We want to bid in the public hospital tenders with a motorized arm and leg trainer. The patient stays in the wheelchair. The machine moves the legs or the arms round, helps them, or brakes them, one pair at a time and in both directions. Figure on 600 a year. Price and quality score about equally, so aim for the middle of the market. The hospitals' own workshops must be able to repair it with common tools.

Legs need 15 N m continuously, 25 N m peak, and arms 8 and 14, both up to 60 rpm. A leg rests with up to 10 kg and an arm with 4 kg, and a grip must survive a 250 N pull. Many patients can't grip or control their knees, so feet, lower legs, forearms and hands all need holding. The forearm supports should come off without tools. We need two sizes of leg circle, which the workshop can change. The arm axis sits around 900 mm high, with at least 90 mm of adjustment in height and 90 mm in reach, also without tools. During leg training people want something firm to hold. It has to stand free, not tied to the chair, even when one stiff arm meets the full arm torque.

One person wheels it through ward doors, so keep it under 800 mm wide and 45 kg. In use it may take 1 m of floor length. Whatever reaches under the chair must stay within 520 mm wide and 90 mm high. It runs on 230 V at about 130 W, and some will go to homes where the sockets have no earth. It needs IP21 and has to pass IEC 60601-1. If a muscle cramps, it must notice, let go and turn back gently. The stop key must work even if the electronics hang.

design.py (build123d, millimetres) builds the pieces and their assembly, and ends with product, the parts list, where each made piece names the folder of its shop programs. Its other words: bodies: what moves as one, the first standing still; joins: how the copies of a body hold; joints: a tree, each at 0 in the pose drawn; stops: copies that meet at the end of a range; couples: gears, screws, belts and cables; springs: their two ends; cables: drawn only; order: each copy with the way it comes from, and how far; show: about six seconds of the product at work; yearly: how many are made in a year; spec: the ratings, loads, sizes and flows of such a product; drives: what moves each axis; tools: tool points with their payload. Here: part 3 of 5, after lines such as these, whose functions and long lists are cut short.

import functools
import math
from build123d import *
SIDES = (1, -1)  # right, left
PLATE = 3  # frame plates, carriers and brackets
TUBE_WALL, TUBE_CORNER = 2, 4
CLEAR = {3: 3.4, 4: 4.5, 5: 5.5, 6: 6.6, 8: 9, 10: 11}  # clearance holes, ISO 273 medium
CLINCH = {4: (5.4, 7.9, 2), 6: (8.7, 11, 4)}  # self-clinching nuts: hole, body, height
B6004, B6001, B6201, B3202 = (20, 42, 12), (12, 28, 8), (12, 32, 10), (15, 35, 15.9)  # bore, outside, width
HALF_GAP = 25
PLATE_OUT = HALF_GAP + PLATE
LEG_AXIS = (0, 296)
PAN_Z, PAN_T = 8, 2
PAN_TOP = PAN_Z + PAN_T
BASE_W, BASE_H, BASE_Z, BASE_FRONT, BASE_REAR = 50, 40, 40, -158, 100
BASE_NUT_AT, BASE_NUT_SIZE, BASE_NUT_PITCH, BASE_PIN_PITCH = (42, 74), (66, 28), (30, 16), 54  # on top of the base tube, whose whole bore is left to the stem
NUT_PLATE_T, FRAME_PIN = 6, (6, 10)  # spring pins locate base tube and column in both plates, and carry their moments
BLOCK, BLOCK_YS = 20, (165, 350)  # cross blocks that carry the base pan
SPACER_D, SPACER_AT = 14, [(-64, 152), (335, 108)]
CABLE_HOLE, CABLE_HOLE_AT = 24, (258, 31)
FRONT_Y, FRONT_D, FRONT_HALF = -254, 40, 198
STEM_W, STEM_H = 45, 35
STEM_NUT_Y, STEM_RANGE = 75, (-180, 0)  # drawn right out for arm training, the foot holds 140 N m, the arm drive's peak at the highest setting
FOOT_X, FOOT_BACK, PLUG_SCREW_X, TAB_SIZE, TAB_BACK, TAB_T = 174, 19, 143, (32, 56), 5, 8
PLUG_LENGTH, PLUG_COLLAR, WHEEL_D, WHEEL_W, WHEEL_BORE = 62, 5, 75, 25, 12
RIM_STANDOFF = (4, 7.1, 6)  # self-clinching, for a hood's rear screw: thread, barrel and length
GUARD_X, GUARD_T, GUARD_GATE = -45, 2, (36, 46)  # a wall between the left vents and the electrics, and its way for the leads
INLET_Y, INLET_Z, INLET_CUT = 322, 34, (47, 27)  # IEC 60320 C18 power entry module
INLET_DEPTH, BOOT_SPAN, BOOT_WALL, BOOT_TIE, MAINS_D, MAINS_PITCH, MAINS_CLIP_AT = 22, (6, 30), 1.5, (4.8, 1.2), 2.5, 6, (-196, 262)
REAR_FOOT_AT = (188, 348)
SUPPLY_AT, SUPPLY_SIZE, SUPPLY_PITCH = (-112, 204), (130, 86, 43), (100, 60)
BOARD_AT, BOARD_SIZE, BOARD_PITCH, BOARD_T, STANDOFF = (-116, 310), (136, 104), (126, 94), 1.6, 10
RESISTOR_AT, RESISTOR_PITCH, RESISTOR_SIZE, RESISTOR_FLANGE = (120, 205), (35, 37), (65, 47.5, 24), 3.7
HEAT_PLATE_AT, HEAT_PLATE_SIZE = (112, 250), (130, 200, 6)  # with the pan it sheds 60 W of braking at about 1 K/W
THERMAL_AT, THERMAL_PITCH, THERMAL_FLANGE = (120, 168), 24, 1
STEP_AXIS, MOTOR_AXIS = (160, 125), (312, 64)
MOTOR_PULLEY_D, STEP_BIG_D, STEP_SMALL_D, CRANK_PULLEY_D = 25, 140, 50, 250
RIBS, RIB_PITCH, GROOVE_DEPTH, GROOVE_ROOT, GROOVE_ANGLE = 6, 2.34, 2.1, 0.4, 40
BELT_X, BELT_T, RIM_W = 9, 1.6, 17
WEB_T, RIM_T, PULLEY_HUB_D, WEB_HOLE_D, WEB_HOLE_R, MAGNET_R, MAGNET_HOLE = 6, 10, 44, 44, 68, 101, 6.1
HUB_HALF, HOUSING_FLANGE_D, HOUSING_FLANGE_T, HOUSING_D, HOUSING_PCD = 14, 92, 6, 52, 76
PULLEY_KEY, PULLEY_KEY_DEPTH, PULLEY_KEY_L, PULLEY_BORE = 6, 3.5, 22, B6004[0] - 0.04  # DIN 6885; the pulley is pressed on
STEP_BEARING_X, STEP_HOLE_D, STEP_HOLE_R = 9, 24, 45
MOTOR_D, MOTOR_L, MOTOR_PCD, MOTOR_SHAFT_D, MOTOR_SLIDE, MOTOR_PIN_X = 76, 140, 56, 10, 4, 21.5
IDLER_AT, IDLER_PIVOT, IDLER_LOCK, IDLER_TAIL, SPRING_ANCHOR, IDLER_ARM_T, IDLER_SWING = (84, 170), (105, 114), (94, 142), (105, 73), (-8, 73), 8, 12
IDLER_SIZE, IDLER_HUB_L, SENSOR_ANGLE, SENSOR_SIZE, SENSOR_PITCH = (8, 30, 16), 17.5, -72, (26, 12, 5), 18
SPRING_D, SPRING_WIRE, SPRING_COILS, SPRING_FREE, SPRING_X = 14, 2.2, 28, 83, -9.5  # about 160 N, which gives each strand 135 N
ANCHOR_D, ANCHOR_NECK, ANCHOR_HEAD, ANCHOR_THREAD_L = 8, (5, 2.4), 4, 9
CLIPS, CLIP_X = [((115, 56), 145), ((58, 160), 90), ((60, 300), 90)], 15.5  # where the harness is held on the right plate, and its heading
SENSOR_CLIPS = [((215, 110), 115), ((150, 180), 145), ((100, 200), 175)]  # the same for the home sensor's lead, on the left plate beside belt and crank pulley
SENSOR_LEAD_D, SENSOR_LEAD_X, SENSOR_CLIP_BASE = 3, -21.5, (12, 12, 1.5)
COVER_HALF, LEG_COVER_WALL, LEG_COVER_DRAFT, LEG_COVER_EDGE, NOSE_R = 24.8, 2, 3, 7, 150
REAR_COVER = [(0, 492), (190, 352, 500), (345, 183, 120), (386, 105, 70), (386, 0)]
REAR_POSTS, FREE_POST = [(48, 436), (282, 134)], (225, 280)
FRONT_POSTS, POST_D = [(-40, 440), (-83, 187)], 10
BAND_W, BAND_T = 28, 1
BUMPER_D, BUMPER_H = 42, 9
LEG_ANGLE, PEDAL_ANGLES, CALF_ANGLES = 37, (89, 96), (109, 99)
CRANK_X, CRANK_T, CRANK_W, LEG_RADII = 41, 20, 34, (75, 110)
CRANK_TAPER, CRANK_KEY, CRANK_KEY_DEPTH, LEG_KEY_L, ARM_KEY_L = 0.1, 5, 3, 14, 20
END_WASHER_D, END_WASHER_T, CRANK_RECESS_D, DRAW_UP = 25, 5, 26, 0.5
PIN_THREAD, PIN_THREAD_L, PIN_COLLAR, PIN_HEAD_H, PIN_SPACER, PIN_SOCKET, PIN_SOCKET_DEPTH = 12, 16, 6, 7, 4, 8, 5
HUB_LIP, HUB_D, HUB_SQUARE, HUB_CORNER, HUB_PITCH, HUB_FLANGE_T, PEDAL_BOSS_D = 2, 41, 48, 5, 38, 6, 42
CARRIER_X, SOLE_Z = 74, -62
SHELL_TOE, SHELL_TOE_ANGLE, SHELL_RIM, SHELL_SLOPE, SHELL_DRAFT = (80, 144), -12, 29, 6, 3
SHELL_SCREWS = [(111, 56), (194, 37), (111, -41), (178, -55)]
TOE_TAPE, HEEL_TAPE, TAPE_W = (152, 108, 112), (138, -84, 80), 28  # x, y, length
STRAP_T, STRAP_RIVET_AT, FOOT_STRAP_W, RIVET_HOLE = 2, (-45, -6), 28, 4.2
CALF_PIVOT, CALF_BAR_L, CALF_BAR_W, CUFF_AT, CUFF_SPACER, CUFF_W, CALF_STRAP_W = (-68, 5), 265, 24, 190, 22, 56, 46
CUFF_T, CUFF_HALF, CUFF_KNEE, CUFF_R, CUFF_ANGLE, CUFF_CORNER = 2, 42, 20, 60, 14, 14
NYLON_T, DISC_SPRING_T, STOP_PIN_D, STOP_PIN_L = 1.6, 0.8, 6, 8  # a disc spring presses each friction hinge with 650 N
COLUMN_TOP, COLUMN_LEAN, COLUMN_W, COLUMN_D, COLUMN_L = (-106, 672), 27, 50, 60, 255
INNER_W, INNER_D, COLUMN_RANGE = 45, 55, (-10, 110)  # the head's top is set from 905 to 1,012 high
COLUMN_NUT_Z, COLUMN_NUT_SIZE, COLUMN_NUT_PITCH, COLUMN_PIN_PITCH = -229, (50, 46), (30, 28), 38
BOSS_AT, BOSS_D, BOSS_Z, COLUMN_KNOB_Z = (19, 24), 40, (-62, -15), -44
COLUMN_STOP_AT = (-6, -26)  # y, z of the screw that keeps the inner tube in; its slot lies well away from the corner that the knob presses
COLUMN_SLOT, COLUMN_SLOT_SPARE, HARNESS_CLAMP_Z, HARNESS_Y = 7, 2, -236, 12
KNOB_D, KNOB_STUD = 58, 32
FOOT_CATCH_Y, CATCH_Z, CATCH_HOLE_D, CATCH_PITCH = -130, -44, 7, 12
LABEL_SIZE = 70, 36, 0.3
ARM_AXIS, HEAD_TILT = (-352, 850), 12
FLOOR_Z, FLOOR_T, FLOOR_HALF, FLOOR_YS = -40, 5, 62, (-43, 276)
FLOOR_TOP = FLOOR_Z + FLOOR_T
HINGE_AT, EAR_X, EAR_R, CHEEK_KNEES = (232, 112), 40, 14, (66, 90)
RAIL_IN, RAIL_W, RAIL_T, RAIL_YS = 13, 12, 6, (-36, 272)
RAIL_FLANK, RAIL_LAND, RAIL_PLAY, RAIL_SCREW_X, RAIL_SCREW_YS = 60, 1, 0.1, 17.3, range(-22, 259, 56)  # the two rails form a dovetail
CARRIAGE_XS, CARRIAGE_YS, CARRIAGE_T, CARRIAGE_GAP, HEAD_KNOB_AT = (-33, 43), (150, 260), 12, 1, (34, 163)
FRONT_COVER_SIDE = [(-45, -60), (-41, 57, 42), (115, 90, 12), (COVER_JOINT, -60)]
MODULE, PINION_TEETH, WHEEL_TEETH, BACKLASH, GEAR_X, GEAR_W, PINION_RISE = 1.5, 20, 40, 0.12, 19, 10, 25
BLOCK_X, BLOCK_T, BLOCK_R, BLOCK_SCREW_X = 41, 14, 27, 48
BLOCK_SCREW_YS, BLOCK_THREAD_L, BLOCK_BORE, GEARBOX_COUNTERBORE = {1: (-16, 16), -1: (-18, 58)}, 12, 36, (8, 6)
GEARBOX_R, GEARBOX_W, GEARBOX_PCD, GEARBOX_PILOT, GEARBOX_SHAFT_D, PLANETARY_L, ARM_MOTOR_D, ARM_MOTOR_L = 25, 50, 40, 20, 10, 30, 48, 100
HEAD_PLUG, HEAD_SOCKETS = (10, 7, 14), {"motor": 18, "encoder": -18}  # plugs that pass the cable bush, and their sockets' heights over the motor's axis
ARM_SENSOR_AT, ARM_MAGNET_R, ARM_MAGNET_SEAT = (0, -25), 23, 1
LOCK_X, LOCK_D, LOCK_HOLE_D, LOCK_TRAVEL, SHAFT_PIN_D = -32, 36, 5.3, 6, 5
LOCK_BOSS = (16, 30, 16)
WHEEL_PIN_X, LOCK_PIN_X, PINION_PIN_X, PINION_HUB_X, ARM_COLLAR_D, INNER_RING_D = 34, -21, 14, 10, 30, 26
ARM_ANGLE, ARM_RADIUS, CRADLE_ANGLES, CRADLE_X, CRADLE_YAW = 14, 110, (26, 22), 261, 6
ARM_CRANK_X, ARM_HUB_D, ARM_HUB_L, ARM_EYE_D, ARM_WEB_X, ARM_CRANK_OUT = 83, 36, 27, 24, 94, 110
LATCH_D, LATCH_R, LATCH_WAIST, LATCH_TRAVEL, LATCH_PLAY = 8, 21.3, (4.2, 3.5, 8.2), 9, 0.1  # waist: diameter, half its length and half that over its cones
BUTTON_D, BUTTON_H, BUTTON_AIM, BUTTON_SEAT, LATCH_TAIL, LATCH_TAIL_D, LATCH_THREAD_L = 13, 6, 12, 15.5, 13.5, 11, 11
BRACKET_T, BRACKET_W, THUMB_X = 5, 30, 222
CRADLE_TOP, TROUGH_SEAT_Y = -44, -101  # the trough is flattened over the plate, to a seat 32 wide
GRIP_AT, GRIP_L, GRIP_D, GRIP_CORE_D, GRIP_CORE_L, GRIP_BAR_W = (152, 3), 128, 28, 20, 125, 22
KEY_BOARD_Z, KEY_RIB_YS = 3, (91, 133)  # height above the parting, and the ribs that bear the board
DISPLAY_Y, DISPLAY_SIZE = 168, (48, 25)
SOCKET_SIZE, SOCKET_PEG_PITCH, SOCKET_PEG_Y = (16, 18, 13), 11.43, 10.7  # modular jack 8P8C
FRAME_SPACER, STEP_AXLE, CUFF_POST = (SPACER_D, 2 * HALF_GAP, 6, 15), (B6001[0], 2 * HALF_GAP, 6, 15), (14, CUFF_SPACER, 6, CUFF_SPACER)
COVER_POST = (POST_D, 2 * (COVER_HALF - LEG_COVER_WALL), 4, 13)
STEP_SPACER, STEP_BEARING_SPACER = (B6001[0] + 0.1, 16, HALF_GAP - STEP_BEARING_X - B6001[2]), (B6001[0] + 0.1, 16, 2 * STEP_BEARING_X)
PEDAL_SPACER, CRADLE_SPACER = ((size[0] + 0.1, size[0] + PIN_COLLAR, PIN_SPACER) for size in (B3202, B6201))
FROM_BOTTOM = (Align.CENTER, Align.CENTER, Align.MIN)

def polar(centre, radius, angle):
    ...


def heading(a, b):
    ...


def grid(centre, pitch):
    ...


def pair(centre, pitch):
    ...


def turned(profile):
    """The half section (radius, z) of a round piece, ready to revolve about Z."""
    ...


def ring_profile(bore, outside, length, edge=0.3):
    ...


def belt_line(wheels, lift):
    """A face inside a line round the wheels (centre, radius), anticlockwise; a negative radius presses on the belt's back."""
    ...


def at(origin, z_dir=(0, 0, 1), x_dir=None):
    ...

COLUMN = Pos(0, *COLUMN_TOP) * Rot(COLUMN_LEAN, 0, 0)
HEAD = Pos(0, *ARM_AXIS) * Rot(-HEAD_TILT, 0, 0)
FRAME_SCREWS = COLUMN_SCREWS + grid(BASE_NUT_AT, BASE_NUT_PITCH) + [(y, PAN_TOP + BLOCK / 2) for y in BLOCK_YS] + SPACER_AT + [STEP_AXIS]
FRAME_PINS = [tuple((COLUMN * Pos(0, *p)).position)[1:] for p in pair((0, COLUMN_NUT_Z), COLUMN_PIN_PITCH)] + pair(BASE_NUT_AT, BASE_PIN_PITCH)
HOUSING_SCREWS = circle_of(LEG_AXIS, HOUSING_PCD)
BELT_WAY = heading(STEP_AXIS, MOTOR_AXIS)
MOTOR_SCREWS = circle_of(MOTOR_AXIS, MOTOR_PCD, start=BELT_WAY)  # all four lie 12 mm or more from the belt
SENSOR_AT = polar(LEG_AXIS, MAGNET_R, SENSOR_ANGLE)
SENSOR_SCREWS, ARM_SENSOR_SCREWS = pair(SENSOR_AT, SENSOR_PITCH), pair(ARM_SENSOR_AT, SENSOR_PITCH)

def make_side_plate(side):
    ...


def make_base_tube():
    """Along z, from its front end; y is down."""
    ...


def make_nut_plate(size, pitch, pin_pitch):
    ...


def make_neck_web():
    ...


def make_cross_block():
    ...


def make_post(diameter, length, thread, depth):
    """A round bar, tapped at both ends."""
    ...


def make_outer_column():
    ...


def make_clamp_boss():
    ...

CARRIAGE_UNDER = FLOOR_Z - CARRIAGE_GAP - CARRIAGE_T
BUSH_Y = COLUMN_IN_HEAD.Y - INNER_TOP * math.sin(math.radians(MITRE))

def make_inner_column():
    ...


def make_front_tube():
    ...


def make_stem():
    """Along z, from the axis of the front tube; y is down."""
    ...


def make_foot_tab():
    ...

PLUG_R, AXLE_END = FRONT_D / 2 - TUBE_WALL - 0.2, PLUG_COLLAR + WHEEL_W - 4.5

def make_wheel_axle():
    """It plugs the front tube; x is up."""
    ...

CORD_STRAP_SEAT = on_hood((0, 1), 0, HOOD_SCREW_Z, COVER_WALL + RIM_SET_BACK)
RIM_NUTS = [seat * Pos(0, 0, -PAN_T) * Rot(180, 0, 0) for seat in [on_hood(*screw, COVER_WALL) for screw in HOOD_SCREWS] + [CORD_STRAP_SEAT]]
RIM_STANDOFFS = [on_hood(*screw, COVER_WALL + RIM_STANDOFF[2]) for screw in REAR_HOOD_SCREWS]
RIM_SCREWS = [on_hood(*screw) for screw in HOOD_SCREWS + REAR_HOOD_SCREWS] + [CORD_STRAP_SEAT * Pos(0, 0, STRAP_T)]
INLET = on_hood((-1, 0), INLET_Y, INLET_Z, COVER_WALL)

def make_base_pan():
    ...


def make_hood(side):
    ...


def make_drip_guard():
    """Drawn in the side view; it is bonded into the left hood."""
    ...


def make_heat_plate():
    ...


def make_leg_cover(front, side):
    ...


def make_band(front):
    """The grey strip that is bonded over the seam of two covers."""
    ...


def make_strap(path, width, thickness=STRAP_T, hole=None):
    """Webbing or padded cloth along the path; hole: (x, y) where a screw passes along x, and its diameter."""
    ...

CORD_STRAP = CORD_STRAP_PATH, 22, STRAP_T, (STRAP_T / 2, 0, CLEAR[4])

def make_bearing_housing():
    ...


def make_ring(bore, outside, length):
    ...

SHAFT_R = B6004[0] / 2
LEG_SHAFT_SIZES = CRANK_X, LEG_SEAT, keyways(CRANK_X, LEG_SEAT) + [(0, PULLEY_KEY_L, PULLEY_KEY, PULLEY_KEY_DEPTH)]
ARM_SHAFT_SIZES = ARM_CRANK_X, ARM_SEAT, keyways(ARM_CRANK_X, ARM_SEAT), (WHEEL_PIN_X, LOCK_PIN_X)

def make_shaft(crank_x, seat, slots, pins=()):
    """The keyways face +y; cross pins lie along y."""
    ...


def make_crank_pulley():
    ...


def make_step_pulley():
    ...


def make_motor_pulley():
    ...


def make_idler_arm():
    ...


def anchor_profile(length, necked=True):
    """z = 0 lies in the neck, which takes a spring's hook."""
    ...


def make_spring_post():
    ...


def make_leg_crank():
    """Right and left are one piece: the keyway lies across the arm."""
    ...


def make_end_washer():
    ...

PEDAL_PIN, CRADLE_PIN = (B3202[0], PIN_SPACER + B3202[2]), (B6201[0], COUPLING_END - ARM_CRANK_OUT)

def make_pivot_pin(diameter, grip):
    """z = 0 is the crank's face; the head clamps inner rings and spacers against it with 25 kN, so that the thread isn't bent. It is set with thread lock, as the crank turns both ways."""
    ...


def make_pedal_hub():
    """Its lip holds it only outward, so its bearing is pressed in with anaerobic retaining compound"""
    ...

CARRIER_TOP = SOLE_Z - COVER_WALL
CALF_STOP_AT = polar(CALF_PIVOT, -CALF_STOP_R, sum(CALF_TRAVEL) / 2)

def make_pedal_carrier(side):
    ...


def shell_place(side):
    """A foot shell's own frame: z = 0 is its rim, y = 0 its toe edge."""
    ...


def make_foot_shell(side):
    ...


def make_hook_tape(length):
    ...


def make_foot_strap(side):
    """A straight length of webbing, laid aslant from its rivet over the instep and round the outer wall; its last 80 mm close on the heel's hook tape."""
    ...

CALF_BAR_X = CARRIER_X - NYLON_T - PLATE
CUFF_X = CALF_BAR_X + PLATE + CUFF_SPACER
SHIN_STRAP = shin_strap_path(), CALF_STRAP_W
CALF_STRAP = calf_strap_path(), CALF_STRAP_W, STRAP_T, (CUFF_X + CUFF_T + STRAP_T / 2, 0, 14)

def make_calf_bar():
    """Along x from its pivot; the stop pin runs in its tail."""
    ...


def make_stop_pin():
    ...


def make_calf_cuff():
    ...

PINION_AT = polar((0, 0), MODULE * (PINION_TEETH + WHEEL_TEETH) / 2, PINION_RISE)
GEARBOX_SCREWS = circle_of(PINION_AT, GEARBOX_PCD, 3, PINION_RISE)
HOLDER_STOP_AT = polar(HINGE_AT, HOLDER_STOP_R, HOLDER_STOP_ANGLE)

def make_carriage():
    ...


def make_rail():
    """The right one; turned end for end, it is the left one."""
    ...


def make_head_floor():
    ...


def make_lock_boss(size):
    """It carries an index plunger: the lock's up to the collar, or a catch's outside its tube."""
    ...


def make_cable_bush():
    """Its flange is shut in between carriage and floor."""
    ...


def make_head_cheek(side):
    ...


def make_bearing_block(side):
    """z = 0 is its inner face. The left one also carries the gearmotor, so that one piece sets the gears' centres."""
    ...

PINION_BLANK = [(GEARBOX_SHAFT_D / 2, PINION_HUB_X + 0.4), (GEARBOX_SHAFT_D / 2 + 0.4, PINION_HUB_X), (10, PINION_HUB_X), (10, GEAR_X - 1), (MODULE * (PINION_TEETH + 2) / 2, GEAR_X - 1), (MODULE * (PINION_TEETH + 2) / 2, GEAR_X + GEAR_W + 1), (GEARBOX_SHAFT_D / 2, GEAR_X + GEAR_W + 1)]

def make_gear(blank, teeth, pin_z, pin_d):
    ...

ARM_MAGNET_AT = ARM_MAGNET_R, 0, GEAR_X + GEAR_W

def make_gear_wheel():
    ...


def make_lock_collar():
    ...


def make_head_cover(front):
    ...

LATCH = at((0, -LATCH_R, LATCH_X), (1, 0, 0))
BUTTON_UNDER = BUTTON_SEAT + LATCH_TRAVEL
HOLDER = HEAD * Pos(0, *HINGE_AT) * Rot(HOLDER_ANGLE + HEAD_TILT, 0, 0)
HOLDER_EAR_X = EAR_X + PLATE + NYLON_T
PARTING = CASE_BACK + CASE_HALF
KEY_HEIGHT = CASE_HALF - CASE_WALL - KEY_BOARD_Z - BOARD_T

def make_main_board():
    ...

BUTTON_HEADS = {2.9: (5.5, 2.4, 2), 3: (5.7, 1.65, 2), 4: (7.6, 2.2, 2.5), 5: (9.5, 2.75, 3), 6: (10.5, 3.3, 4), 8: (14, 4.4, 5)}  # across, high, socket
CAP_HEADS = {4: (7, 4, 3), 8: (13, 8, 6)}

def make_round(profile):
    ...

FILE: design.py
@functools.cache
def make_screw(kind, d, length):
    """kind: button (ISO 7380, and pan heads), cap (ISO 4762), sunk (ISO 10642) or set (ISO 4026)."""
    r, tip = d / 2, [(0, -length), (d / 2 - 0.5, -length), (d / 2, 0.5 - length)]
    if kind == "button":
        across, top, socket = BUTTON_HEADS[d]
        head = [(r, 0), (across / 2, 0), (across / 2, top * 0.3), (across * 0.36, top * 0.78), (across * 0.22, top)]
    elif kind == "cap":
        across, top, socket = CAP_HEADS[d]
        head = [(r, 0), (across / 2, 0), (across / 2, top - 0.4), (across / 2 - 0.4, top)]
    else:
        top, socket = 0, 0.6 * d if kind == "sunk" else r
        head = [(r, -0.62 * d), (1.12 * d, 0)] if kind == "sunk" else [(r, 0)]
    with BuildPart() as screw:
        revolve(turned(tip + head + [(0, top)]), Axis.Z)
        with BuildSketch(Plane.XY.offset(top)):
            RegularPolygon(socket / 2, 6, major_radius=False)
        extrude(amount=-0.4 * d, mode=Mode.SUBTRACT)
    return screw.part


def make_hex_bolt(d, length, flats, height):
    with BuildPart() as bolt:
        with BuildSketch():
            RegularPolygon(flats / 2, 6, major_radius=False)
        extrude(amount=height)
        revolve(turned([(0, -length), (d / 2 - 0.6, -length), (d / 2, 0.6 - length), (d / 2, 0), (0, 0)]), Axis.Z)
    return bolt.part


@functools.cache
def make_washer(bore, outside, thickness):
    with BuildPart() as washer:
        Cylinder(outside / 2, thickness, align=FROM_BOTTOM)
        Hole(bore / 2)
    return washer.part


@functools.cache
def make_nut(d, flats, height, cap=0, depth=0):
    """A hexagon nut; with cap, a dome nut of that height, tapped to depth."""
    with BuildPart() as nut:
        with BuildSketch():
            RegularPolygon(flats / 2, 6, major_radius=False)
        extrude(amount=height)
        if cap:
            revolve(turned([(0, height), (0.475 * flats, height), (0.475 * flats, cap, 0.43 * flats), (0, cap)]), Axis.Z)
        Hole(d / 2, depth or height)
    return nut.part


@functools.cache
def make_bearing_ring(size, inner):
    bore, outside, width = size
    between = bore + 0.32 * (outside - bore)
    return make_round(ring_profile(bore, between, width) if inner else ring_profile(between + 0.4, outside, width))


def make_disc(d, length):
    with BuildPart() as disc:
        Cylinder(d / 2, length, align=FROM_BOTTOM)
    return disc.part


@functools.cache
def make_pin(d, length):
    with BuildPart() as pin:
        Cylinder(d / 2, length)
    return pin.part


@functools.cache
def make_clinch_nut(d):
    hole, body, height = CLINCH[d]
    return make_round([(d / 2, -0.9), (hole / 2, -0.9), (hole / 2, 0), (body / 2, 0), (body / 2, height), (d / 2, height)])


def make_rivet(d, grip):
    r, high = 0.875 * d, 0.6 * d
    return make_round([(0, high), (r, high, high - 0.1), (r, 0), (d / 2, 0), (d / 2, -grip), (r, -grip), (r, -grip - high, high - 0.1), (0, -grip - high)])


def make_parallel_key(size, length, round_ends=False):
    with BuildPart() as key:
        with BuildSketch(Plane.XZ):
            SlotOverall(length, size, rotation=90) if round_ends else Rectangle(size, length)
        extrude(amount=-size)
    return key.part


def make_belt(wheels):
    with BuildPart() as belt:
        extrude(belt_line(wheels, BELT_T), RIBS * RIB_PITCH / 2, both=True)
        extrude(belt_line(wheels, 0), RIBS * RIB_PITCH / 2, both=True, mode=Mode.SUBTRACT)
    return belt.part


def make_leg_motor():
    """Its face is z = 0; the encoder sits on its tail."""
    with BuildPart() as motor:
        revolve(turned([(5.1, 0), (MOTOR_D / 2, 0, 2), (MOTOR_D / 2, MOTOR_L, 4), (24, MOTOR_L), (24, MOTOR_L + 20, 3), (0, MOTOR_L + 20), (0, 30), (5.1, 30)]), Axis.Z)
        with PolarLocations(MOTOR_PCD / 2, 4):
            Hole(2.5, 10)
    return motor.part


def make_pinned_shaft(d, start, end, pin_z, pin_d):
    with BuildPart() as shaft:
        with Locations((0, 0, start)):
            Cylinder(d / 2, end - start, align=FROM_BOTTOM)
        with Locations(at((0, 0, pin_z), (0, 1, 0))):
            Hole(pin_d / 2)
    return shaft.part


GEARMOTOR_L = GEARBOX_R + PLANETARY_L + ARM_MOTOR_L
HEAD_PLUGS = [at((GEARMOTOR_L, rise, GEARBOX_W / 2), (1, 0, 0), (0, 0, 1)) for rise in HEAD_SOCKETS.values()]


def make_head_plug():
    """z = 0 is its socket's mouth."""
    with BuildPart() as plug:
        Box(*HEAD_PLUG)
        with Locations((0, 0, -3)):
            Box(HEAD_PLUG[0] + 1.2, 3, 2)
    return plug.part


def make_arm_gearmotor():
    """The output lies along z from its mounting face; planetary stage, motor and encoder along x, with a socket on each side of the encoder."""
    with BuildPart() as motor:
        with BuildSketch():
            Circle(GEARBOX_R)
            Rectangle(GEARBOX_R, 2 * GEARBOX_R, align=(Align.MIN, Align.CENTER))
        extrude(amount=GEARBOX_W)
        Cylinder(GEARBOX_PILOT / 2 - 0.02, 6)
        with Locations(at((GEARBOX_R, 0, GEARBOX_W / 2), (1, 0, 0))):
            Cylinder(GEARBOX_R - 0.5, PLANETARY_L, align=FROM_BOTTOM)
            Cylinder(ARM_MOTOR_D / 2, PLANETARY_L + ARM_MOTOR_L, align=FROM_BOTTOM)
            Cylinder(13, PLANETARY_L + ARM_MOTOR_L + 16, align=FROM_BOTTOM)
        with Locations(*HEAD_PLUGS):
            Box(HEAD_PLUG[0] + 0.1, HEAD_PLUG[1] + 0.1, HEAD_PLUG[2], mode=Mode.SUBTRACT)
        with Locations(*[plug * Pos(0, 0, -3) for plug in HEAD_PLUGS]):
            Box(HEAD_PLUG[0] + 1.6, 3.2, 2.2, mode=Mode.SUBTRACT)
        with Locations((0, 0, GEARBOX_W)):
            Hole(GEARBOX_SHAFT_D / 2 + 0.1, 30)
        with PolarLocations(GEARBOX_PCD / 2, 3, PINION_RISE):
            Hole(2, 10)
    return motor.part


def make_block(size, holes, diameter, depth):
    """A boxed unit that stands on z = 0, with its fixing holes."""
    with BuildPart() as unit:
        with BuildSketch():
            RectangleRounded(*size[:2], 2)
        extrude(amount=size[2])
        with Locations(*holes):
            Hole(diameter / 2, depth)
    return unit.part


TERMINAL_X, TERMINAL_Z = 44, 12


def make_brake_resistor():
    with BuildPart() as resistor:
        add(make_block((*RESISTOR_SIZE[:2], RESISTOR_FLANGE), grid((0, 0), RESISTOR_PITCH), CLEAR[4], RESISTOR_FLANGE))
        Box(RESISTOR_SIZE[0], 27, RESISTOR_SIZE[2], align=FROM_BOTTOM)
        with Locations((0, 0, TERMINAL_Z)):
            Cylinder(1.5, 2 * TERMINAL_X, rotation=(0, 90, 0))
    return resistor.part


def make_thermal_switch():
    with BuildPart() as switch:
        add(make_block((THERMAL_PITCH + 8, 16, THERMAL_FLANGE), pair((0, 0), THERMAL_PITCH), CLEAR[3], THERMAL_FLANGE))
        Cylinder(8, 12, align=FROM_BOTTOM)
    return switch.part


MAINS_TABS = [(12, k * MAINS_PITCH / 2, -INLET_DEPTH - 3) for k in SIDES]


def make_inlet_boot():
    """It covers the terminals and grips both cores, so that one which comes off stays inside."""
    with BuildPart() as boot:
        for wall, mode in ((BOOT_WALL, Mode.ADD), (0, Mode.SUBTRACT)):
            with Locations((0, 0, -BOOT_SPAN[0])):
                Box(INLET_CUT[0] + 2 * wall, INLET_CUT[1] + 2 * wall, BOOT_SPAN[1] - BOOT_SPAN[0] - BOOT_WALL + wall, align=(Align.CENTER, Align.CENTER, Align.MAX), mode=mode)
        with Locations(*[at((INLET_CUT[0] / 2, y, z), (1, 0, 0)) for _, y, z in MAINS_TABS]):
            Hole(MAINS_D / 2, 2 * BOOT_WALL)
    return boot.part


def make_boot_clamp():
    """A cable tie, drawn tight round the boot and the inlet's body."""
    (width, thickness), inside = BOOT_TIE, [size + 2 * BOOT_WALL - 0.4 for size in INLET_CUT]
    with BuildPart() as tie:
        with BuildSketch():
            RectangleRounded(*[size + 2 * thickness for size in inside], thickness)
            with Locations((0, inside[1] / 2 + 2)):
                Rectangle(6, 4)
            Rectangle(*inside, mode=Mode.SUBTRACT)
        extrude(amount=width / 2, both=True)
    return tie.part


def make_mains_clip():
    """z = 0 sticks to the pan; the cores run along y, one over the other."""
    with BuildPart() as clip:
        Box(14, 14, 2, align=FROM_BOTTOM)
        Box(6, 8, INLET_Z - PAN_TOP + MAINS_PITCH, align=FROM_BOTTOM)
        with Locations(*[at((0, 0, INLET_Z - PAN_TOP + k * MAINS_PITCH / 2), (0, 1, 0)) for k in SIDES]):
            Hole(MAINS_D / 2)
    return clip.part


def make_power_inlet():
    with BuildPart() as inlet:
        Box(*INLET_CUT, INLET_DEPTH, align=(Align.CENTER, Align.CENTER, Align.MAX))
        with Locations(*MAINS_TABS):
            Box(4.8, 0.8, 6)
        with Locations((0, 0, -PAN_T - 0.1)):
            Box(INLET_CUT[0] + 1, 8, 3, align=(Align.CENTER, Align.CENTER, Align.MAX))
        with BuildSketch():
            RectangleRounded(INLET_CUT[0] + 4, INLET_CUT[1] + 4, 3)
        extrude(amount=5)
        with Locations((9, 0, 5)):
            Box(24, 19, 30, mode=Mode.SUBTRACT)
        with Locations((-14, 0, 3)):
            Cylinder(10, 13, rotation=(0, 90, 0))
        with Locations((2, 0, -10), (16, 0, -10)):
            Box(2, 4, 12, align=FROM_BOTTOM)
    return inlet.part


def make_grommet(bore, hole, panel):
    r, lip = hole / 2, hole / 2 + 2
    return make_round([(bore / 2, -1.5), (lip, -1.5), (lip, 0), (r, 0), (r, panel), (lip, panel), (lip, panel + 1.5), (bore / 2, panel + 1.5)])


def make_harness_clamp():
    """z = 0 bears on the tube's wall; the harness runs along y, and is laid in where the ring opens."""
    reach = COLUMN_D / 2 - TUBE_WALL - HARNESS_Y
    with BuildPart() as clamp:
        with BuildSketch(Plane.XZ):
            with Locations((0, reach)):
                Circle(8)
            Rectangle(14, reach, align=(Align.CENTER, Align.MIN))
            with Locations((0, reach)):
                Circle(6, mode=Mode.SUBTRACT)
                Rectangle(1, 9, align=(Align.CENTER, Align.MIN), mode=Mode.SUBTRACT)
        extrude(amount=5, both=True)
        Hole(2, 9)
    return clamp.part


def make_harness_clip():
    """z = 0 sticks to the plate; the harness runs along x."""
    with BuildPart() as clip:
        Box(19, 19, 2.5, align=FROM_BOTTOM)
        with BuildSketch(Plane.YZ):
            with Locations((0, HALF_GAP - CLIP_X)):
                Circle(7.6)
                Circle(6, mode=Mode.SUBTRACT)
        extrude(amount=4, both=True)
    return clip.part


def make_lead_clip():
    """z = 0 sticks to the plate; the lead runs along x."""
    with BuildPart() as clip:
        Box(*SENSOR_CLIP_BASE, align=FROM_BOTTOM)
        with BuildSketch(Plane.YZ):
            with Locations((0, HALF_GAP + SENSOR_LEAD_X)):
                Circle(SENSOR_LEAD_D / 2 + 1)
                Circle(SENSOR_LEAD_D / 2, mode=Mode.SUBTRACT)
        extrude(amount=4, both=True)
    return clip.part


def make_knob():
    """z = 0 is the tip of its stud."""
    top = KNOB_STUD + 42
    return make_round([(0, 0), (4.5, 0), (5, 0.5), (5, KNOB_STUD), (12, KNOB_STUD), (13, KNOB_STUD + 7, 3), (KNOB_D / 2, KNOB_STUD + 15, 10), (KNOB_D / 2, top - 7, 12), (10, top, 30), (0, top)])


def make_thumb_screw(length):
    return make_round([(0, -length), (2.5, -length), (3, 0.5 - length), (3, 0), (11, 0, 1), (11, 6.5, 2), (0, 6.5)])


def make_wheel():
    return make_round([(WHEEL_BORE / 2, 0), (12, 0), (14, 4), (26, 4), (28, 0.5), (WHEEL_D / 2, 0.5, 7), (WHEEL_D / 2, WHEEL_W - 0.5, 7), (28, WHEEL_W - 0.5), (26, WHEEL_W - 5.2), (WHEEL_BORE / 2, WHEEL_W - 5.2)])


PLUNGER_L = -LOCK_D / 2 - 1 - FLOOR_Z
CATCH_BOSS = 16, 16, PLUNGER_L + 0.5  # drawn back, the pin ends just outside the tube


def make_warning_label():
    with BuildPart() as label:
        with BuildSketch():
            RectangleRounded(*LABEL_SIZE[:2], 3)
        extrude(amount=LABEL_SIZE[2])
    return label.part


def make_plunger_body():
    """z = 0 bears under the head's floor, or on a catch's boss."""
    return make_round([(2.6, PLUNGER_L), (5, PLUNGER_L), (5, 0), (6.5, 0), (6.5, -24), (2.6, -24), (2.6, -18), (3.6, -18), (3.6, -16 + LOCK_TRAVEL), (2.6, -16 + LOCK_TRAVEL)])


def make_plunger_pin():
    return make_round([(0, PLUNGER_L), (2, PLUNGER_L), (2.5, PLUNGER_L - 0.5), (2.5, -16), (3.5, -16), (3.5, -18), (2.5, -18), (2.5, -24 - LOCK_TRAVEL), (9.5, -24 - LOCK_TRAVEL, 1.5), (9.5, -37, 2.5), (0, -37)])


def make_grip():
    r, bore = GRIP_D / 2, GRIP_CORE_D / 2
    return make_round([(bore, 0), (r + 2, 0, 2), (r + 2, 14, 3), (r, 18, 3), (r, GRIP_L - 20, 3), (r + 2, GRIP_L - 16, 3), (r + 2, GRIP_L, 4), (0, GRIP_L), (0, GRIP_CORE_L), (bore, GRIP_CORE_L)])


def make_display():
    with BuildPart() as display:
        Box(DISPLAY_SIZE[0] + 4, DISPLAY_SIZE[1] + 6, KEY_HEIGHT - 0.3, align=FROM_BOTTOM)
        with BuildSketch():
            RectangleRounded(*DISPLAY_SIZE, 1)
        extrude(amount=KEY_HEIGHT + 1.2)
    return display.part


def make_control_socket():
    with BuildPart() as socket:
        Box(*SOCKET_SIZE, align=(Align.CENTER, Align.MIN, Align.MAX))
        with Locations((0, 0, -SOCKET_SIZE[2] / 2)):
            Box(12, 28, 8.2, mode=Mode.SUBTRACT)
        with Locations((0, 4, -SOCKET_SIZE[2] / 2)):
            Box(6.4, 3.2, 9.4, mode=Mode.SUBTRACT)
    return socket.part


def make_control_plug():
    with BuildPart() as plug:
        Box(11.9, 14, 8.1, align=(Align.CENTER, Align.MIN, Align.CENTER))
        with Locations((0, 4, -4)):
            Box(6, 3, 1.2)
        with BuildSketch(Plane.XZ):
            RectangleRounded(13, 10, 2)
        extrude(amount=18, taper=6)
    return plug.part


# ---------------------------------------------------------------- where things stand


def across(x, place=(0, 0), way=1, angle=0):
    """On an axis along x through place (y, z): z points that way, and x at the angle in the side view."""
    return at((x, *place), (way, 0, 0), (0, *polar((0, 0), 1, angle)))


def sheet_at(side, x, thickness):
    """A flat piece that is drawn in the side view, with its inner face at x on that side."""
    return across(x if side > 0 else -x - thickness)


def down(x, y, z):
    return at((x, y, z), (0, 0, -1))


def crank_angle(side, rise):
    return 90 + side * 90 - rise


LEG_SHAFT, ARM_SHAFT = across(0, LEG_AXIS, 1, crank_angle(1, LEG_ANGLE)), across(0, ARM_AXIS, 1, crank_angle(1, ARM_ANGLE))
LEG_CRANK = {s: across(s * CRANK_X, LEG_AXIS, s, crank_angle(s, LEG_ANGLE)) for s in SIDES}
ARM_CRANK = {s: across(s * ARM_CRANK_X, ARM_AXIS, s, crank_angle(s, ARM_ANGLE)) for s in SIDES}
PEDAL = {s: Pos(0, *polar(LEG_AXIS, LEG_RADII[0], crank_angle(s, LEG_ANGLE))) * Rot(angle, 0, 0) for s, angle in zip(SIDES, PEDAL_ANGLES)}
CRADLE = {s: Pos(0, *polar(ARM_AXIS, ARM_RADIUS, crank_angle(s, ARM_ANGLE))) * Rot(angle, 0, 0) for s, angle in zip(SIDES, CRADLE_ANGLES)}
CALF = {s: PEDAL[s] * Pos(0, *CALF_PIVOT) * Rot(angle, 0, 0) for s, angle in zip(SIDES, CALF_ANGLES)}
TRAY = {s: CRADLE[s] * Pos(s * CRADLE_X, 0, 0) * Rot(0, 0, -s * CRADLE_YAW) for s in SIDES}
PIVOTS = [PEDAL[s] * across(s * (CRANK_X + CRANK_T), way=s) for s in SIDES] + [CRADLE[s] * across(s * ARM_CRANK_OUT, way=s) for s in SIDES]
AXLE = {s: at((s * FRONT_HALF, FRONT_Y, BASE_Z), (s, 0, 0), (0, 0, 1)) for s in SIDES}
SLEEVE = {s: CRADLE[s] * across(0, way=s, angle=180 - angle - BUTTON_AIM + s * heading((0, 0), (BUTTON_UNDER + BUTTON_H, LATCH_R))) for s, angle in zip(SIDES, CRADLE_ANGLES)}
PINION = HEAD * across(0, PINION_AT, 1, 180 + PINION_RISE + 180 / PINION_TEETH - (crank_angle(1, ARM_ANGLE) + HEAD_TILT - PINION_RISE) * WHEEL_TEETH / PINION_TEETH)
KNOB_TIP = math.hypot(INNER_W / 2 - TUBE_CORNER - BOSS_AT[0], INNER_D / 2 - TUBE_CORNER - BOSS_AT[1])
COLUMN_KNOB = COLUMN * at((*polar(BOSS_AT, TUBE_CORNER - KNOB_TIP, 45), COLUMN_KNOB_Z), (1, 1, 0))
BUMPER_ANGLE = heading(*REAR_COVER[2:4]) + 90
BUMPER = at((0, *polar([(a + b) / 2 for a, b in zip(REAR_COVER[2][:2], REAR_COVER[3])], BAND_T, BUMPER_ANGLE)), (0, *polar((0, 0), 1, BUMPER_ANGLE)))
LABEL_ANGLE = heading(*FRONT_COVER_SIDE[1:3]) + 90
LABEL = HEAD * at((0, *[(a + b) / 2 for a, b in zip(FRONT_COVER_SIDE[1][:2], FRONT_COVER_SIDE[2])]), (0, *polar((0, 0), 1, LABEL_ANGLE)), (1, 0, 0))
CATCH_SEATS = [Pos(0, FOOT_CATCH_Y, BASE_Z + BASE_H / 2), COLUMN * at((0, -COLUMN_D / 2, CATCH_Z), (0, -1, 0), (1, 0, 0))]  # front foot, column
CATCHES = [seat * down(0, 0, CATCH_BOSS[2]) for seat in CATCH_SEATS]
KEY_BOARD = HOLDER * Pos(0, 0, PARTING + KEY_BOARD_Z)
MAIN_BOARD = Pos(*BOARD_AT, PAN_Z + STANDOFF)
SPRING_L = IDLER_TAIL[0] - SPRING_ANCHOR[0] - ANCHOR_D
RELEASE = {s: SLEEVE[s] * LATCH for s in SIDES}
GEARMOTOR = HEAD * across(-BLOCK_X, PINION_AT)
CRANK_ENDS = [crank[s] * Pos(0, 0, length) for crank, length in ((LEG_CRANK, CRANK_T), (ARM_CRANK, ARM_HUB_L)) for s in SIDES]
HEAT_PLATE_TOP = PAN_TOP + HEAT_PLATE_SIZE[2]
BASE_UNDER = BASE_Z - BASE_H / 2
CRANK_BELT = [(LEG_AXIS, CRANK_PULLEY_D / 2), (IDLER_AT, -IDLER_SIZE[1] / 2 - BELT_T), (STEP_AXIS, STEP_SMALL_D / 2)]
MOTOR_BELT = [(STEP_AXIS, STEP_BIG_D / 2), (MOTOR_AXIS, MOTOR_PULLEY_D / 2)]


def on_calf(side, along):
    return CALF[side] * at((0, along, 0), (0, 1, 0), (side, 0, 0))


def on_wrap(side, y):
    return TRAY[side] * at((0, y, 0), (0, -1, 0), (1, 0, 0))


def several(piece, places):
    return [place * piece for place in places]


if __name__ == "__main__":
    button = functools.partial(make_screw, "button")
    rear_posts = REAR_POSTS + [FREE_POST]
    cradle_bearings = [p * Pos(0, 0, z) for p in PIVOTS[2:] for z in (PIN_SPACER, CRADLE_PIN[1] - B6201[2])]
    assembly = Compound(children=[
        sheet_at(-1, HALF_GAP, PLATE) * make_side_plate(-1),  # Left side plate-1
        sheet_at(1, HALF_GAP, PLATE) * make_side_plate(1),  # Right side plate-1
        at((0, BASE_FRONT, BASE_Z), (0, 1, 0), (1, 0, 0)) * make_base_tube(),  # Base tube-1
        *several(make_nut_plate(BASE_NUT_SIZE, BASE_NUT_PITCH, BASE_PIN_PITCH), [across(s * HALF_GAP, BASE_NUT_AT, -s) for s in SIDES]),  # Base nut plate
        across(0) * make_neck_web(),  # Neck web-1
        *several(make_cross_block(), [across(0, (y, PAN_TOP + BLOCK / 2)) for y in BLOCK_YS]),  # Cross block
        *several(make_post(*FRAME_SPACER), [across(0, p) for p in SPACER_AT]),  # Frame spacer
        *several(button(6, 12), [across(s * PLATE_OUT, p, s) for s in SIDES for p in FRAME_SCREWS]),  # Frame screw, thread lock

        *several(make_disc(*FRAME_PIN), [across(s * PLATE_OUT, p, -s) for s in SIDES for p in FRAME_PINS]),  # Frame pin
        COLUMN * make_outer_column(),  # Outer column-1
        *several(make_nut_plate(COLUMN_NUT_SIZE, COLUMN_NUT_PITCH, COLUMN_PIN_PITCH), [COLUMN * across(s * (COLUMN_W / 2 - TUBE_WALL), (0, COLUMN_NUT_Z), -s) for s in SIDES]),  # Column nut plate
        COLUMN * make_clamp_boss(),  # Clamp boss-1
        COLUMN * across(COLUMN_W / 2, COLUMN_STOP_AT, 1, 90) * make_nut(6, 10, 5.2),  # Column stop nut-1
        COLUMN * across(INNER_W / 2 - TUBE_WALL + 10, COLUMN_STOP_AT) * make_screw("set", 6, 10),  # Column stop screw, thread lock-1
        COLUMN * at((0, COLUMN_D / 2 - TUBE_WALL, HARNESS_CLAMP_Z), (0, -1, 0), (1, 0, 0)) * make_harness_clamp(),  # Harness clamp-1
        COLUMN * at((0, COLUMN_D / 2, HARNESS_CLAMP_Z), (0, 1, 0)) * button(4, 10),  # Harness clamp screw-1
        *several(make_knob(), [COLUMN_KNOB, HEAD * down(*HEAD_KNOB_AT, FLOOR_Z)]),  # Clamp knob
        Location() * make_base_pan(),  # Base pan-1
        *several(button(6, 12), [down(0, y, PAN_Z) for y in BLOCK_YS]),  # Pan screw
        *several(make_clinch_nut(6), [Pos(s * REAR_FOOT_AT[0], REAR_FOOT_AT[1], PAN_TOP) for s in SIDES]),  # Foot nut
        *several(make_round([(0, 0), (14, 0, 2), (15, PAN_Z), (3, PAN_Z), (3, PAN_Z + 7), (0, PAN_Z + 7)]), [Pos(s * REAR_FOOT_AT[0], REAR_FOOT_AT[1], 0) for s in SIDES]),  # Rear foot
        *several(make_clinch_nut(4), RIM_NUTS + [down(*p, PAN_Z) for p in grid(RESISTOR_AT, RESISTOR_PITCH)]),  # Pan nut
        *several(make_washer(*RIM_STANDOFF), RIM_STANDOFFS),  # Hood standoff
        Location() * make_hood(1),  # Right hood-1
        Location() * make_hood(-1),  # Left hood-1
        across(GUARD_X) * make_drip_guard(),  # Drip guard-1
        *several(button(4, 8), RIM_SCREWS),  # Hood screw
        CORD_STRAP_SEAT * at((0, 0, 0), (0, 1, 0), (0, 0, 1)) * make_strap(*CORD_STRAP),  # Cord strap-1
        # front foot
        Pos(0, FRONT_Y, BASE_Z) * make_front_tube(),  # Front tube-1
        at((0, FRONT_Y, BASE_Z), (0, 1, 0), (1, 0, 0)) * make_stem(),  # Stem-1
        Pos(0, STEM_NUT_Y, BASE_Z - STEM_H / 2 + TUBE_WALL) * make_nut(8, 13, 6.8),  # Stem nut-1
        down(0, STEM_NUT_Y, BASE_UNDER) * make_washer(8.4, 24, 2),  # Stem washer-1
        down(0, STEM_NUT_Y, BASE_UNDER - 2) * make_hex_bolt(8, 16, 13, 5.3),  # Stem screw, thread lock-1
        *several(make_lock_boss(CATCH_BOSS), CATCH_SEATS),  # Catch boss
        *several(make_plunger_body(), CATCHES),  # Catch plunger
        *several(make_plunger_pin(), [place * Pos(0, 0, LOCK_TRAVEL) for place in CATCHES]),  # Catch pin
        *several(make_foot_tab(), [Pos(s * FOOT_X, FRONT_Y + TAB_BACK, BASE_UNDER - TAB_T) for s in SIDES]),  # Foot tab
        *several(make_round([(0, 0), (13, 0, 2), (13, 8, 2), (7, 9), (7, BASE_UNDER - TAB_T), (4, BASE_UNDER - TAB_T), (4, BASE_UNDER + 1), (0, BASE_UNDER + 1)]), [Pos(s * FOOT_X, FRONT_Y + FOOT_BACK, 0) for s in SIDES]),  # Front foot
        *several(make_wheel_axle(), AXLE.values()),  # Wheel axle
        *several(button(5, 12), [Pos(s * PLUG_SCREW_X, FRONT_Y, BASE_Z + FRONT_D / 2) for s in SIDES]),  # Axle screw
        *several(make_wheel(), [AXLE[s] * Pos(0, 0, PLUG_COLLAR + 0.2) for s in SIDES]),  # Wheel
        *several(make_washer(6.4, 18, 1.6), [AXLE[s] * Pos(0, 0, AXLE_END) for s in SIDES]),  # Wheel washer
        *several(button(6, 12), [AXLE[s] * Pos(0, 0, AXLE_END + 1.6) for s in SIDES]),  # Wheel screw, thread lock
        # leg drive
        *several(make_bearing_housing(), [across(0, LEG_AXIS, s) for s in SIDES]),  # Bearing housing
        *several(button(6, 10), [across(s * PLATE_OUT, p, s) for s in SIDES for p in HOUSING_SCREWS]),  # Housing screw, thread lock
        *several(make_bearing_ring(B6004, False), [across(s * HUB_HALF, LEG_AXIS, s) for s in SIDES]),  # Leg bearing outer
        *several(make_bearing_ring(B6004, True), [across(s * HUB_HALF, LEG_AXIS, s) for s in SIDES]),  # Leg bearing inner
        LEG_SHAFT * make_shaft(*LEG_SHAFT_SIZES),  # Leg shaft-1
        LEG_SHAFT * make_crank_pulley(),  # Crank pulley-1
        LEG_SHAFT * Pos(0, SHAFT_R - PULLEY_KEY_DEPTH, 0) * make_parallel_key(PULLEY_KEY, PULLEY_KEY_L, True),  # Pulley key-1
        *several(make_disc(6, 3), [LEG_SHAFT * Pos(MAGNET_R, 0, -BELT_X - WEB_T / 2), ARM_SHAFT * Pos(ARM_MAGNET_AT) * Pos(0, 0, -ARM_MAGNET_SEAT)]),  # Home magnet
        *several(make_block(SENSOR_SIZE, pair((0, 0), SENSOR_PITCH), CLEAR[3], SENSOR_SIZE[2]), [across(-HALF_GAP, SENSOR_AT), HEAD * across(BLOCK_X, ARM_SENSOR_AT, -1)]),  # Home sensor
        *several(button(3, 8), [across(SENSOR_SIZE[2] - HALF_GAP, p) for p in SENSOR_SCREWS]),  # Sensor screw
        across(0, STEP_AXIS) * make_post(*STEP_AXLE),  # Step axle-1
        *several(make_ring(*STEP_SPACER), [across(s * HALF_GAP, STEP_AXIS, -s) for s in SIDES]),  # Step spacer
        across(-STEP_BEARING_X, STEP_AXIS) * make_ring(*STEP_BEARING_SPACER),  # Step bearing spacer-1
        *several(make_bearing_ring(B6001, False), [across(s * STEP_BEARING_X, STEP_AXIS, s) for s in SIDES]),  # Step bearing outer
        *several(make_bearing_ring(B6001, True), [across(s * STEP_BEARING_X, STEP_AXIS, s) for s in SIDES]),  # Step bearing inner
        across(0, STEP_AXIS) * make_step_pulley(),  # Step pulley-1
        across(-BELT_X) * make_belt(CRANK_BELT),  # Crank belt-1
        across(BELT_X) * make_belt(MOTOR_BELT),  # Motor belt-1
        across(-HALF_GAP) * make_idler_arm(),  # Idler arm-1
        *several(button(6, 10), [across(-PLATE_OUT, p, -1) for p in (IDLER_PIVOT, IDLER_LOCK)]),  # Idler arm screw, thread lock
        across(IDLER_ARM_T - HALF_GAP, IDLER_AT) * make_washer(IDLER_SIZE[0], 16.4, IDLER_HUB_L),  # Idler hub-1
        across(IDLER_ARM_T - HALF_GAP + 0.5, IDLER_AT) * make_round(ring_profile(16.8, *IDLER_SIZE[1:])),  # Idler roller-1
        across(IDLER_ARM_T - HALF_GAP + IDLER_HUB_L, IDLER_AT) * make_screw("cap", 8, 25),  # Idler screw, thread lock-1
        across(SPRING_X, IDLER_TAIL) * make_round(anchor_profile(18)),  # Spring pin-1
        across(SPRING_X, SPRING_ANCHOR) * make_spring_post(),  # Spring post-1
        across(-PLATE_OUT, SPRING_ANCHOR, -1) * button(5, 8),  # Spring post screw-1
        at((SPRING_X, SPRING_ANCHOR[0] + ANCHOR_D / 2, SPRING_ANCHOR[1]), (0, 1, 0)) * make_washer(SPRING_D - 2 * SPRING_WIRE, SPRING_D, SPRING_L),  # Idler spring-1
        across(PLATE_OUT, MOTOR_AXIS, 1, BELT_WAY) * make_leg_motor(),  # Leg motor-1
        across(0, MOTOR_AXIS) * make_pinned_shaft(MOTOR_SHAFT_D, 1, PLATE_OUT + 29.5, MOTOR_PIN_X, 3),  # Leg motor rotor-1
        across(0, MOTOR_AXIS) * make_motor_pulley(),  # Motor pulley-1
        across(MOTOR_PIN_X, MOTOR_AXIS) * Rot(90, 0, 0) * make_pin(3, 24),  # Motor pulley pin-1
        *several(button(5, 12), [across(HALF_GAP, p, -1) for p in MOTOR_SCREWS]),  # Motor screw, thread lock
        # electrics
        INLET * make_power_inlet(),  # Power inlet-1
        INLET * make_inlet_boot(),  # Inlet boot-1
        INLET * Pos(0, 0, -(BOOT_SPAN[0] + INLET_DEPTH) / 2) * make_boot_clamp(),  # Boot clamp-1
        Pos(*MAINS_CLIP_AT, PAN_TOP) * make_mains_clip(),  # Mains clip-1
        Pos(*SUPPLY_AT, PAN_TOP) * make_block(SUPPLY_SIZE, grid((0, 0), SUPPLY_PITCH), 3, 6),  # Power supply-1
        *several(button(3, 6), [down(*p, PAN_Z) for p in grid(SUPPLY_AT, SUPPLY_PITCH)]),  # Supply screw
        *several(make_washer(3, 4.2, STANDOFF), [Pos(*p, PAN_Z) for p in grid(BOARD_AT, BOARD_PITCH)]),  # Standoff
        MAIN_BOARD * make_main_board(),  # Main board-1
        *several(button(3, 6), [MAIN_BOARD * Pos(*p, BOARD_T) for p in grid((0, 0), BOARD_PITCH)]),  # Board screw
        Pos(0, 0, PAN_TOP) * make_heat_plate(),  # Heat plate-1
        Pos(*RESISTOR_AT, HEAT_PLATE_TOP) * make_brake_resistor(),  # Brake resistor-1
        *several(button(4, 14), [Pos(*p, HEAT_PLATE_TOP + RESISTOR_FLANGE) for p in grid(RESISTOR_AT, RESISTOR_PITCH)]),  # Resistor screw
        Pos(*THERMAL_AT, HEAT_PLATE_TOP) * make_thermal_switch(),  # Thermal switch-1
        *several(button(3, 6), [Pos(*p, HEAT_PLATE_TOP + THERMAL_FLANGE) for p in pair(THERMAL_AT, THERMAL_PITCH)]),  # Thermal switch screw
        *several(make_grommet(20, CABLE_HOLE, PLATE), [across(s * HALF_GAP, CABLE_HOLE_AT, s) for s in SIDES]),  # Grommet
        *several(make_harness_clip(), [across(HALF_GAP, place, -1, angle) for place, angle in CLIPS]),  # Harness clip
        *several(make_lead_clip(), [across(-HALF_GAP, place, 1, angle) for place, angle in SENSOR_CLIPS]),  # Lead clip
        # leg covers
        Location() * make_leg_cover(True, 1),  # Right nose cover-1
        Location() * make_leg_cover(True, -1),  # Left nose cover-1
        Location() * make_leg_cover(False, 1),  # Right belt cover-1
        Location() * make_leg_cover(False, -1),  # Left belt cover-1
        Location() * make_band(True),  # Nose band-1
        Location() * make_band(False),  # Rear band-1
        *several(make_post(*COVER_POST), [across(0, p) for p in FRONT_POSTS + rear_posts]),  # Cover post
        *several(button(4, 12), [across(s * (COVER_HALF if p == FREE_POST else PLATE_OUT), p, s) for s in SIDES for p in FRONT_POSTS + rear_posts]),  # Cover screw
        BUMPER * make_round([(0, 0), (BUMPER_D / 2, 0), (BUMPER_D / 2, BUMPER_H, 3), (0, BUMPER_H)]),  # Bumper-1
        # leg cranks; the end washers and screws of leg (1, 2) and arm cranks (3, 4)
        *several(make_parallel_key(CRANK_KEY, LEG_KEY_L), [LEG_SHAFT * Pos(0, SHAFT_R - CRANK_KEY_DEPTH, s * (CRANK_X + LEG_KEY_L / 2)) for s in SIDES]),  # Leg crank key
        *several(make_leg_crank(), LEG_CRANK.values()),  # Leg crank
        *several(make_end_washer(), [end * Pos(0, 0, -END_WASHER_T) for end in CRANK_ENDS]),  # End washer
        *several(make_screw("sunk", 8, 25), CRANK_ENDS),  # Crank screw, thread lock
        # pedals
        *several(make_pivot_pin(*PEDAL_PIN), PIVOTS[:2]),  # Pedal pin
        *several(make_ring(*PEDAL_SPACER), PIVOTS[:2]),  # Pedal spacer
        *several(make_bearing_ring(B3202, False), [p * Pos(0, 0, PIN_SPACER) for p in PIVOTS[:2]]),  # Pedal bearing outer
        *several(make_bearing_ring(B3202, True), [p * Pos(0, 0, PIN_SPACER) for p in PIVOTS[:2]]),  # Pedal bearing inner
        *several(make_pedal_hub(), PIVOTS[:2]),  # Pedal hub
        PEDAL[1] * make_pedal_carrier(1),  # Right pedal carrier-1
        PEDAL[-1] * make_pedal_carrier(-1),  # Left pedal carrier-1
        *several(button(5, 8), [PEDAL[s] * across(s * (CARRIER_X + PLATE), p, s) for s in SIDES for p in grid((0, 0), (HUB_PITCH, HUB_PITCH))]),  # Hub screw, thread lock
        PEDAL[1] * shell_place(1) * make_foot_shell(1),  # Right foot shell-1
        PEDAL[-1] * shell_place(-1) * make_foot_shell(-1),  # Left foot shell-1
        *several(make_screw("sunk", 4, 10), [PEDAL[s] * Pos(s * x, y, SOLE_Z) for s in SIDES for x, y in SHELL_SCREWS]),  # Foot shell screw, lock patch
        *several(make_nut(4, 7, 3.2, 8, 5.5), [PEDAL[s] * down(s * x, y, CARRIER_TOP - PLATE) for s in SIDES for x, y in SHELL_SCREWS]),  # Foot shell nut
        *several(make_hook_tape(TOE_TAPE[2]), [PEDAL[s] * Pos(s * TOE_TAPE[0], TOE_TAPE[1], CARRIER_TOP) * Rot(0, 0, s * SHELL_TOE_ANGLE) for s in SIDES]),  # Toe tape
        *several(make_hook_tape(HEEL_TAPE[2]), [PEDAL[s] * Pos(s * HEEL_TAPE[0], HEEL_TAPE[1], CARRIER_TOP) for s in SIDES]),  # Heel tape
        PEDAL[1] * make_foot_strap(1),  # Right foot strap-1
        PEDAL[-1] * make_foot_strap(-1),  # Left foot strap-1
        *several(make_rivet(4, PLATE + STRAP_T), [PEDAL[s] * across(s * (CARRIER_X + PLATE + STRAP_T), STRAP_RIVET_AT, s) for s in SIDES]),  # Strap rivet
        *several(make_calf_bar(), [CALF[s] * sheet_at(s, CALF_BAR_X, PLATE) for s in SIDES]),  # Calf bar
        *several(make_washer(6.4, 18, NYLON_T), [CALF[s] * across(s * CARRIER_X, way=-s) for s in SIDES] + [HOLDER * across(s * HOLDER_EAR_X, way=-s) for s in SIDES]),  # Friction washer
        *several(make_washer(6.2, 12.5, DISC_SPRING_T), [CALF[s] * across(s * CALF_BAR_X, way=-s) for s in SIDES] + [HOLDER * across(s * (HOLDER_EAR_X + PLATE), way=s) for s in SIDES]),  # Disc spring
        *several(button(6, 16), [CALF[s] * across(s * (CALF_BAR_X - DISC_SPRING_T), way=-s) for s in SIDES]),  # Hinge screw
        *several(make_nut(6, 10, 7), [CALF[s] * across(s * (CARRIER_X + PLATE), way=s) for s in SIDES]),  # Calf nut
        *several(make_stop_pin(), [PEDAL[s] * across(s * (CARRIER_X + PLATE), CALF_STOP_AT, -s) for s in SIDES] + [HEAD * across(s * EAR_X, HOLDER_STOP_AT, s) for s in SIDES]),  # Stop pin
        *several(make_post(*CUFF_POST), [CALF[s] * across(s * (CUFF_X - CUFF_SPACER / 2), (CUFF_AT, 0)) for s in SIDES]),  # Cuff spacer
        *several(make_thumb_screw(12), [CALF[s] * across(s * CALF_BAR_X, (CUFF_AT, 0), -s) for s in SIDES] + [CRADLE[s] * down(s * THUMB_X, 0, CRADLE_TOP - PLATE - BRACKET_T) for s in SIDES]),  # Thumb screw
        *several(make_calf_cuff(), [on_calf(s, CUFF_AT) for s in SIDES]),  # Calf cuff
        *several(make_strap(*CALF_STRAP), [on_calf(s, CUFF_AT) for s in SIDES]),  # Calf strap
        *several(button(6, 12), [CALF[s] * across(s * (CUFF_X + CUFF_T), (CUFF_AT, 0), s) for s in SIDES]),  # Cuff screw, thread lock
        *several(make_strap(*SHIN_STRAP), [on_calf(s, CUFF_AT - 60) for s in SIDES]),  # Shin strap
        # column and head
        COLUMN * make_inner_column(),  # Inner column-1
        HEAD * make_carriage(),  # Carriage-1
        HEAD * down(*HEAD_KNOB_AT, CARRIAGE_UNDER) * make_nut(10, 16, 8.4),  # Weld nut-1
        HEAD * Pos(0, BUSH_Y, CARRIAGE_UNDER) * make_cable_bush(),  # Cable bush-1
        *several(make_rail(), [HEAD * Pos(0, sum(RAIL_YS) / 2, 0) * Rot(0, 0, 90 - s * 90) for s in SIDES]),  # Rail
        *several(button(5, 10), [HEAD * Pos(s * RAIL_SCREW_X, y, FLOOR_TOP) for s in SIDES for y in RAIL_SCREW_YS]),  # Rail screw, thread lock
        HEAD * Pos(0, 0, FLOOR_Z) * make_head_floor(),  # Head floor-1
        HEAD * Pos(LOCK_X, 0, FLOOR_TOP) * make_lock_boss(LOCK_BOSS),  # Lock boss-1
        HEAD * make_head_cheek(1),  # Right head cheek-1
        HEAD * make_head_cheek(-1),  # Left head cheek-1
        HEAD * across(BLOCK_X) * make_bearing_block(1),  # Bearing block-1
        HEAD * across(-BLOCK_X) * make_bearing_block(-1),  # Gear frame-1
        *several(button(5, 12), [HEAD * down(s * BLOCK_SCREW_X, y, FLOOR_Z) for s in SIDES for y in BLOCK_SCREW_YS[s]]),  # Block screw, thread lock
        *several(button(3, 12), [HEAD * across(BLOCK_X - SENSOR_SIZE[2], p, -1) for p in ARM_SENSOR_SCREWS]),  # Arm sensor screw
        *several(make_bearing_ring(B6004, False), [across(s * BLOCK_X, ARM_AXIS, s) for s in SIDES]),  # Arm bearing outer
        *several(make_bearing_ring(B6004, True), [across(s * BLOCK_X, ARM_AXIS, s) for s in SIDES]),  # Arm bearing inner
        ARM_SHAFT * make_shaft(*ARM_SHAFT_SIZES),  # Arm shaft-1
        ARM_SHAFT * make_gear_wheel(),  # Gear wheel-1
        ARM_SHAFT * make_lock_collar(),  # Lock collar-1
        *several(make_pin(SHAFT_PIN_D, ARM_COLLAR_D), [ARM_SHAFT * at((0, 0, z), (0, 1, 0)) for z in (WHEEL_PIN_X, LOCK_PIN_X)]),  # Shaft pin
        GEARMOTOR * make_arm_gearmotor(),  # Arm gearmotor-1
        *several(make_head_plug(), [GEARMOTOR * plug for plug in HEAD_PLUGS]),  # Head plug
        PINION * make_pinned_shaft(GEARBOX_SHAFT_D, GEARBOX_W - BLOCK_X - 29.5, GEAR_X + GEAR_W + 1, PINION_PIN_X, 4),  # Arm gearmotor output-1
        PINION * make_gear(PINION_BLANK, PINION_TEETH, PINION_PIN_X, 4),  # Pinion-1
        PINION * at((0, 0, PINION_PIN_X), (0, 1, 0)) * make_pin(4, 20),  # Pinion pin-1
        *several(make_screw("cap", 4, 16), [HEAD * across(GEARBOX_COUNTERBORE[1] - BLOCK_X - BLOCK_T, p, -1) for p in GEARBOX_SCREWS]),  # Gearbox screw, thread lock
        HEAD * Pos(LOCK_X, 0, FLOOR_Z) * make_plunger_body(),  # Lock plunger-1
        HEAD * Pos(LOCK_X, 0, FLOOR_Z) * make_plunger_pin(),  # Lock pin-1
        HEAD * make_head_cover(True),  # Front head cover-1
        HEAD * make_head_cover(False),  # Rear head cover-1
        LABEL * make_warning_label(),  # Warning label-1
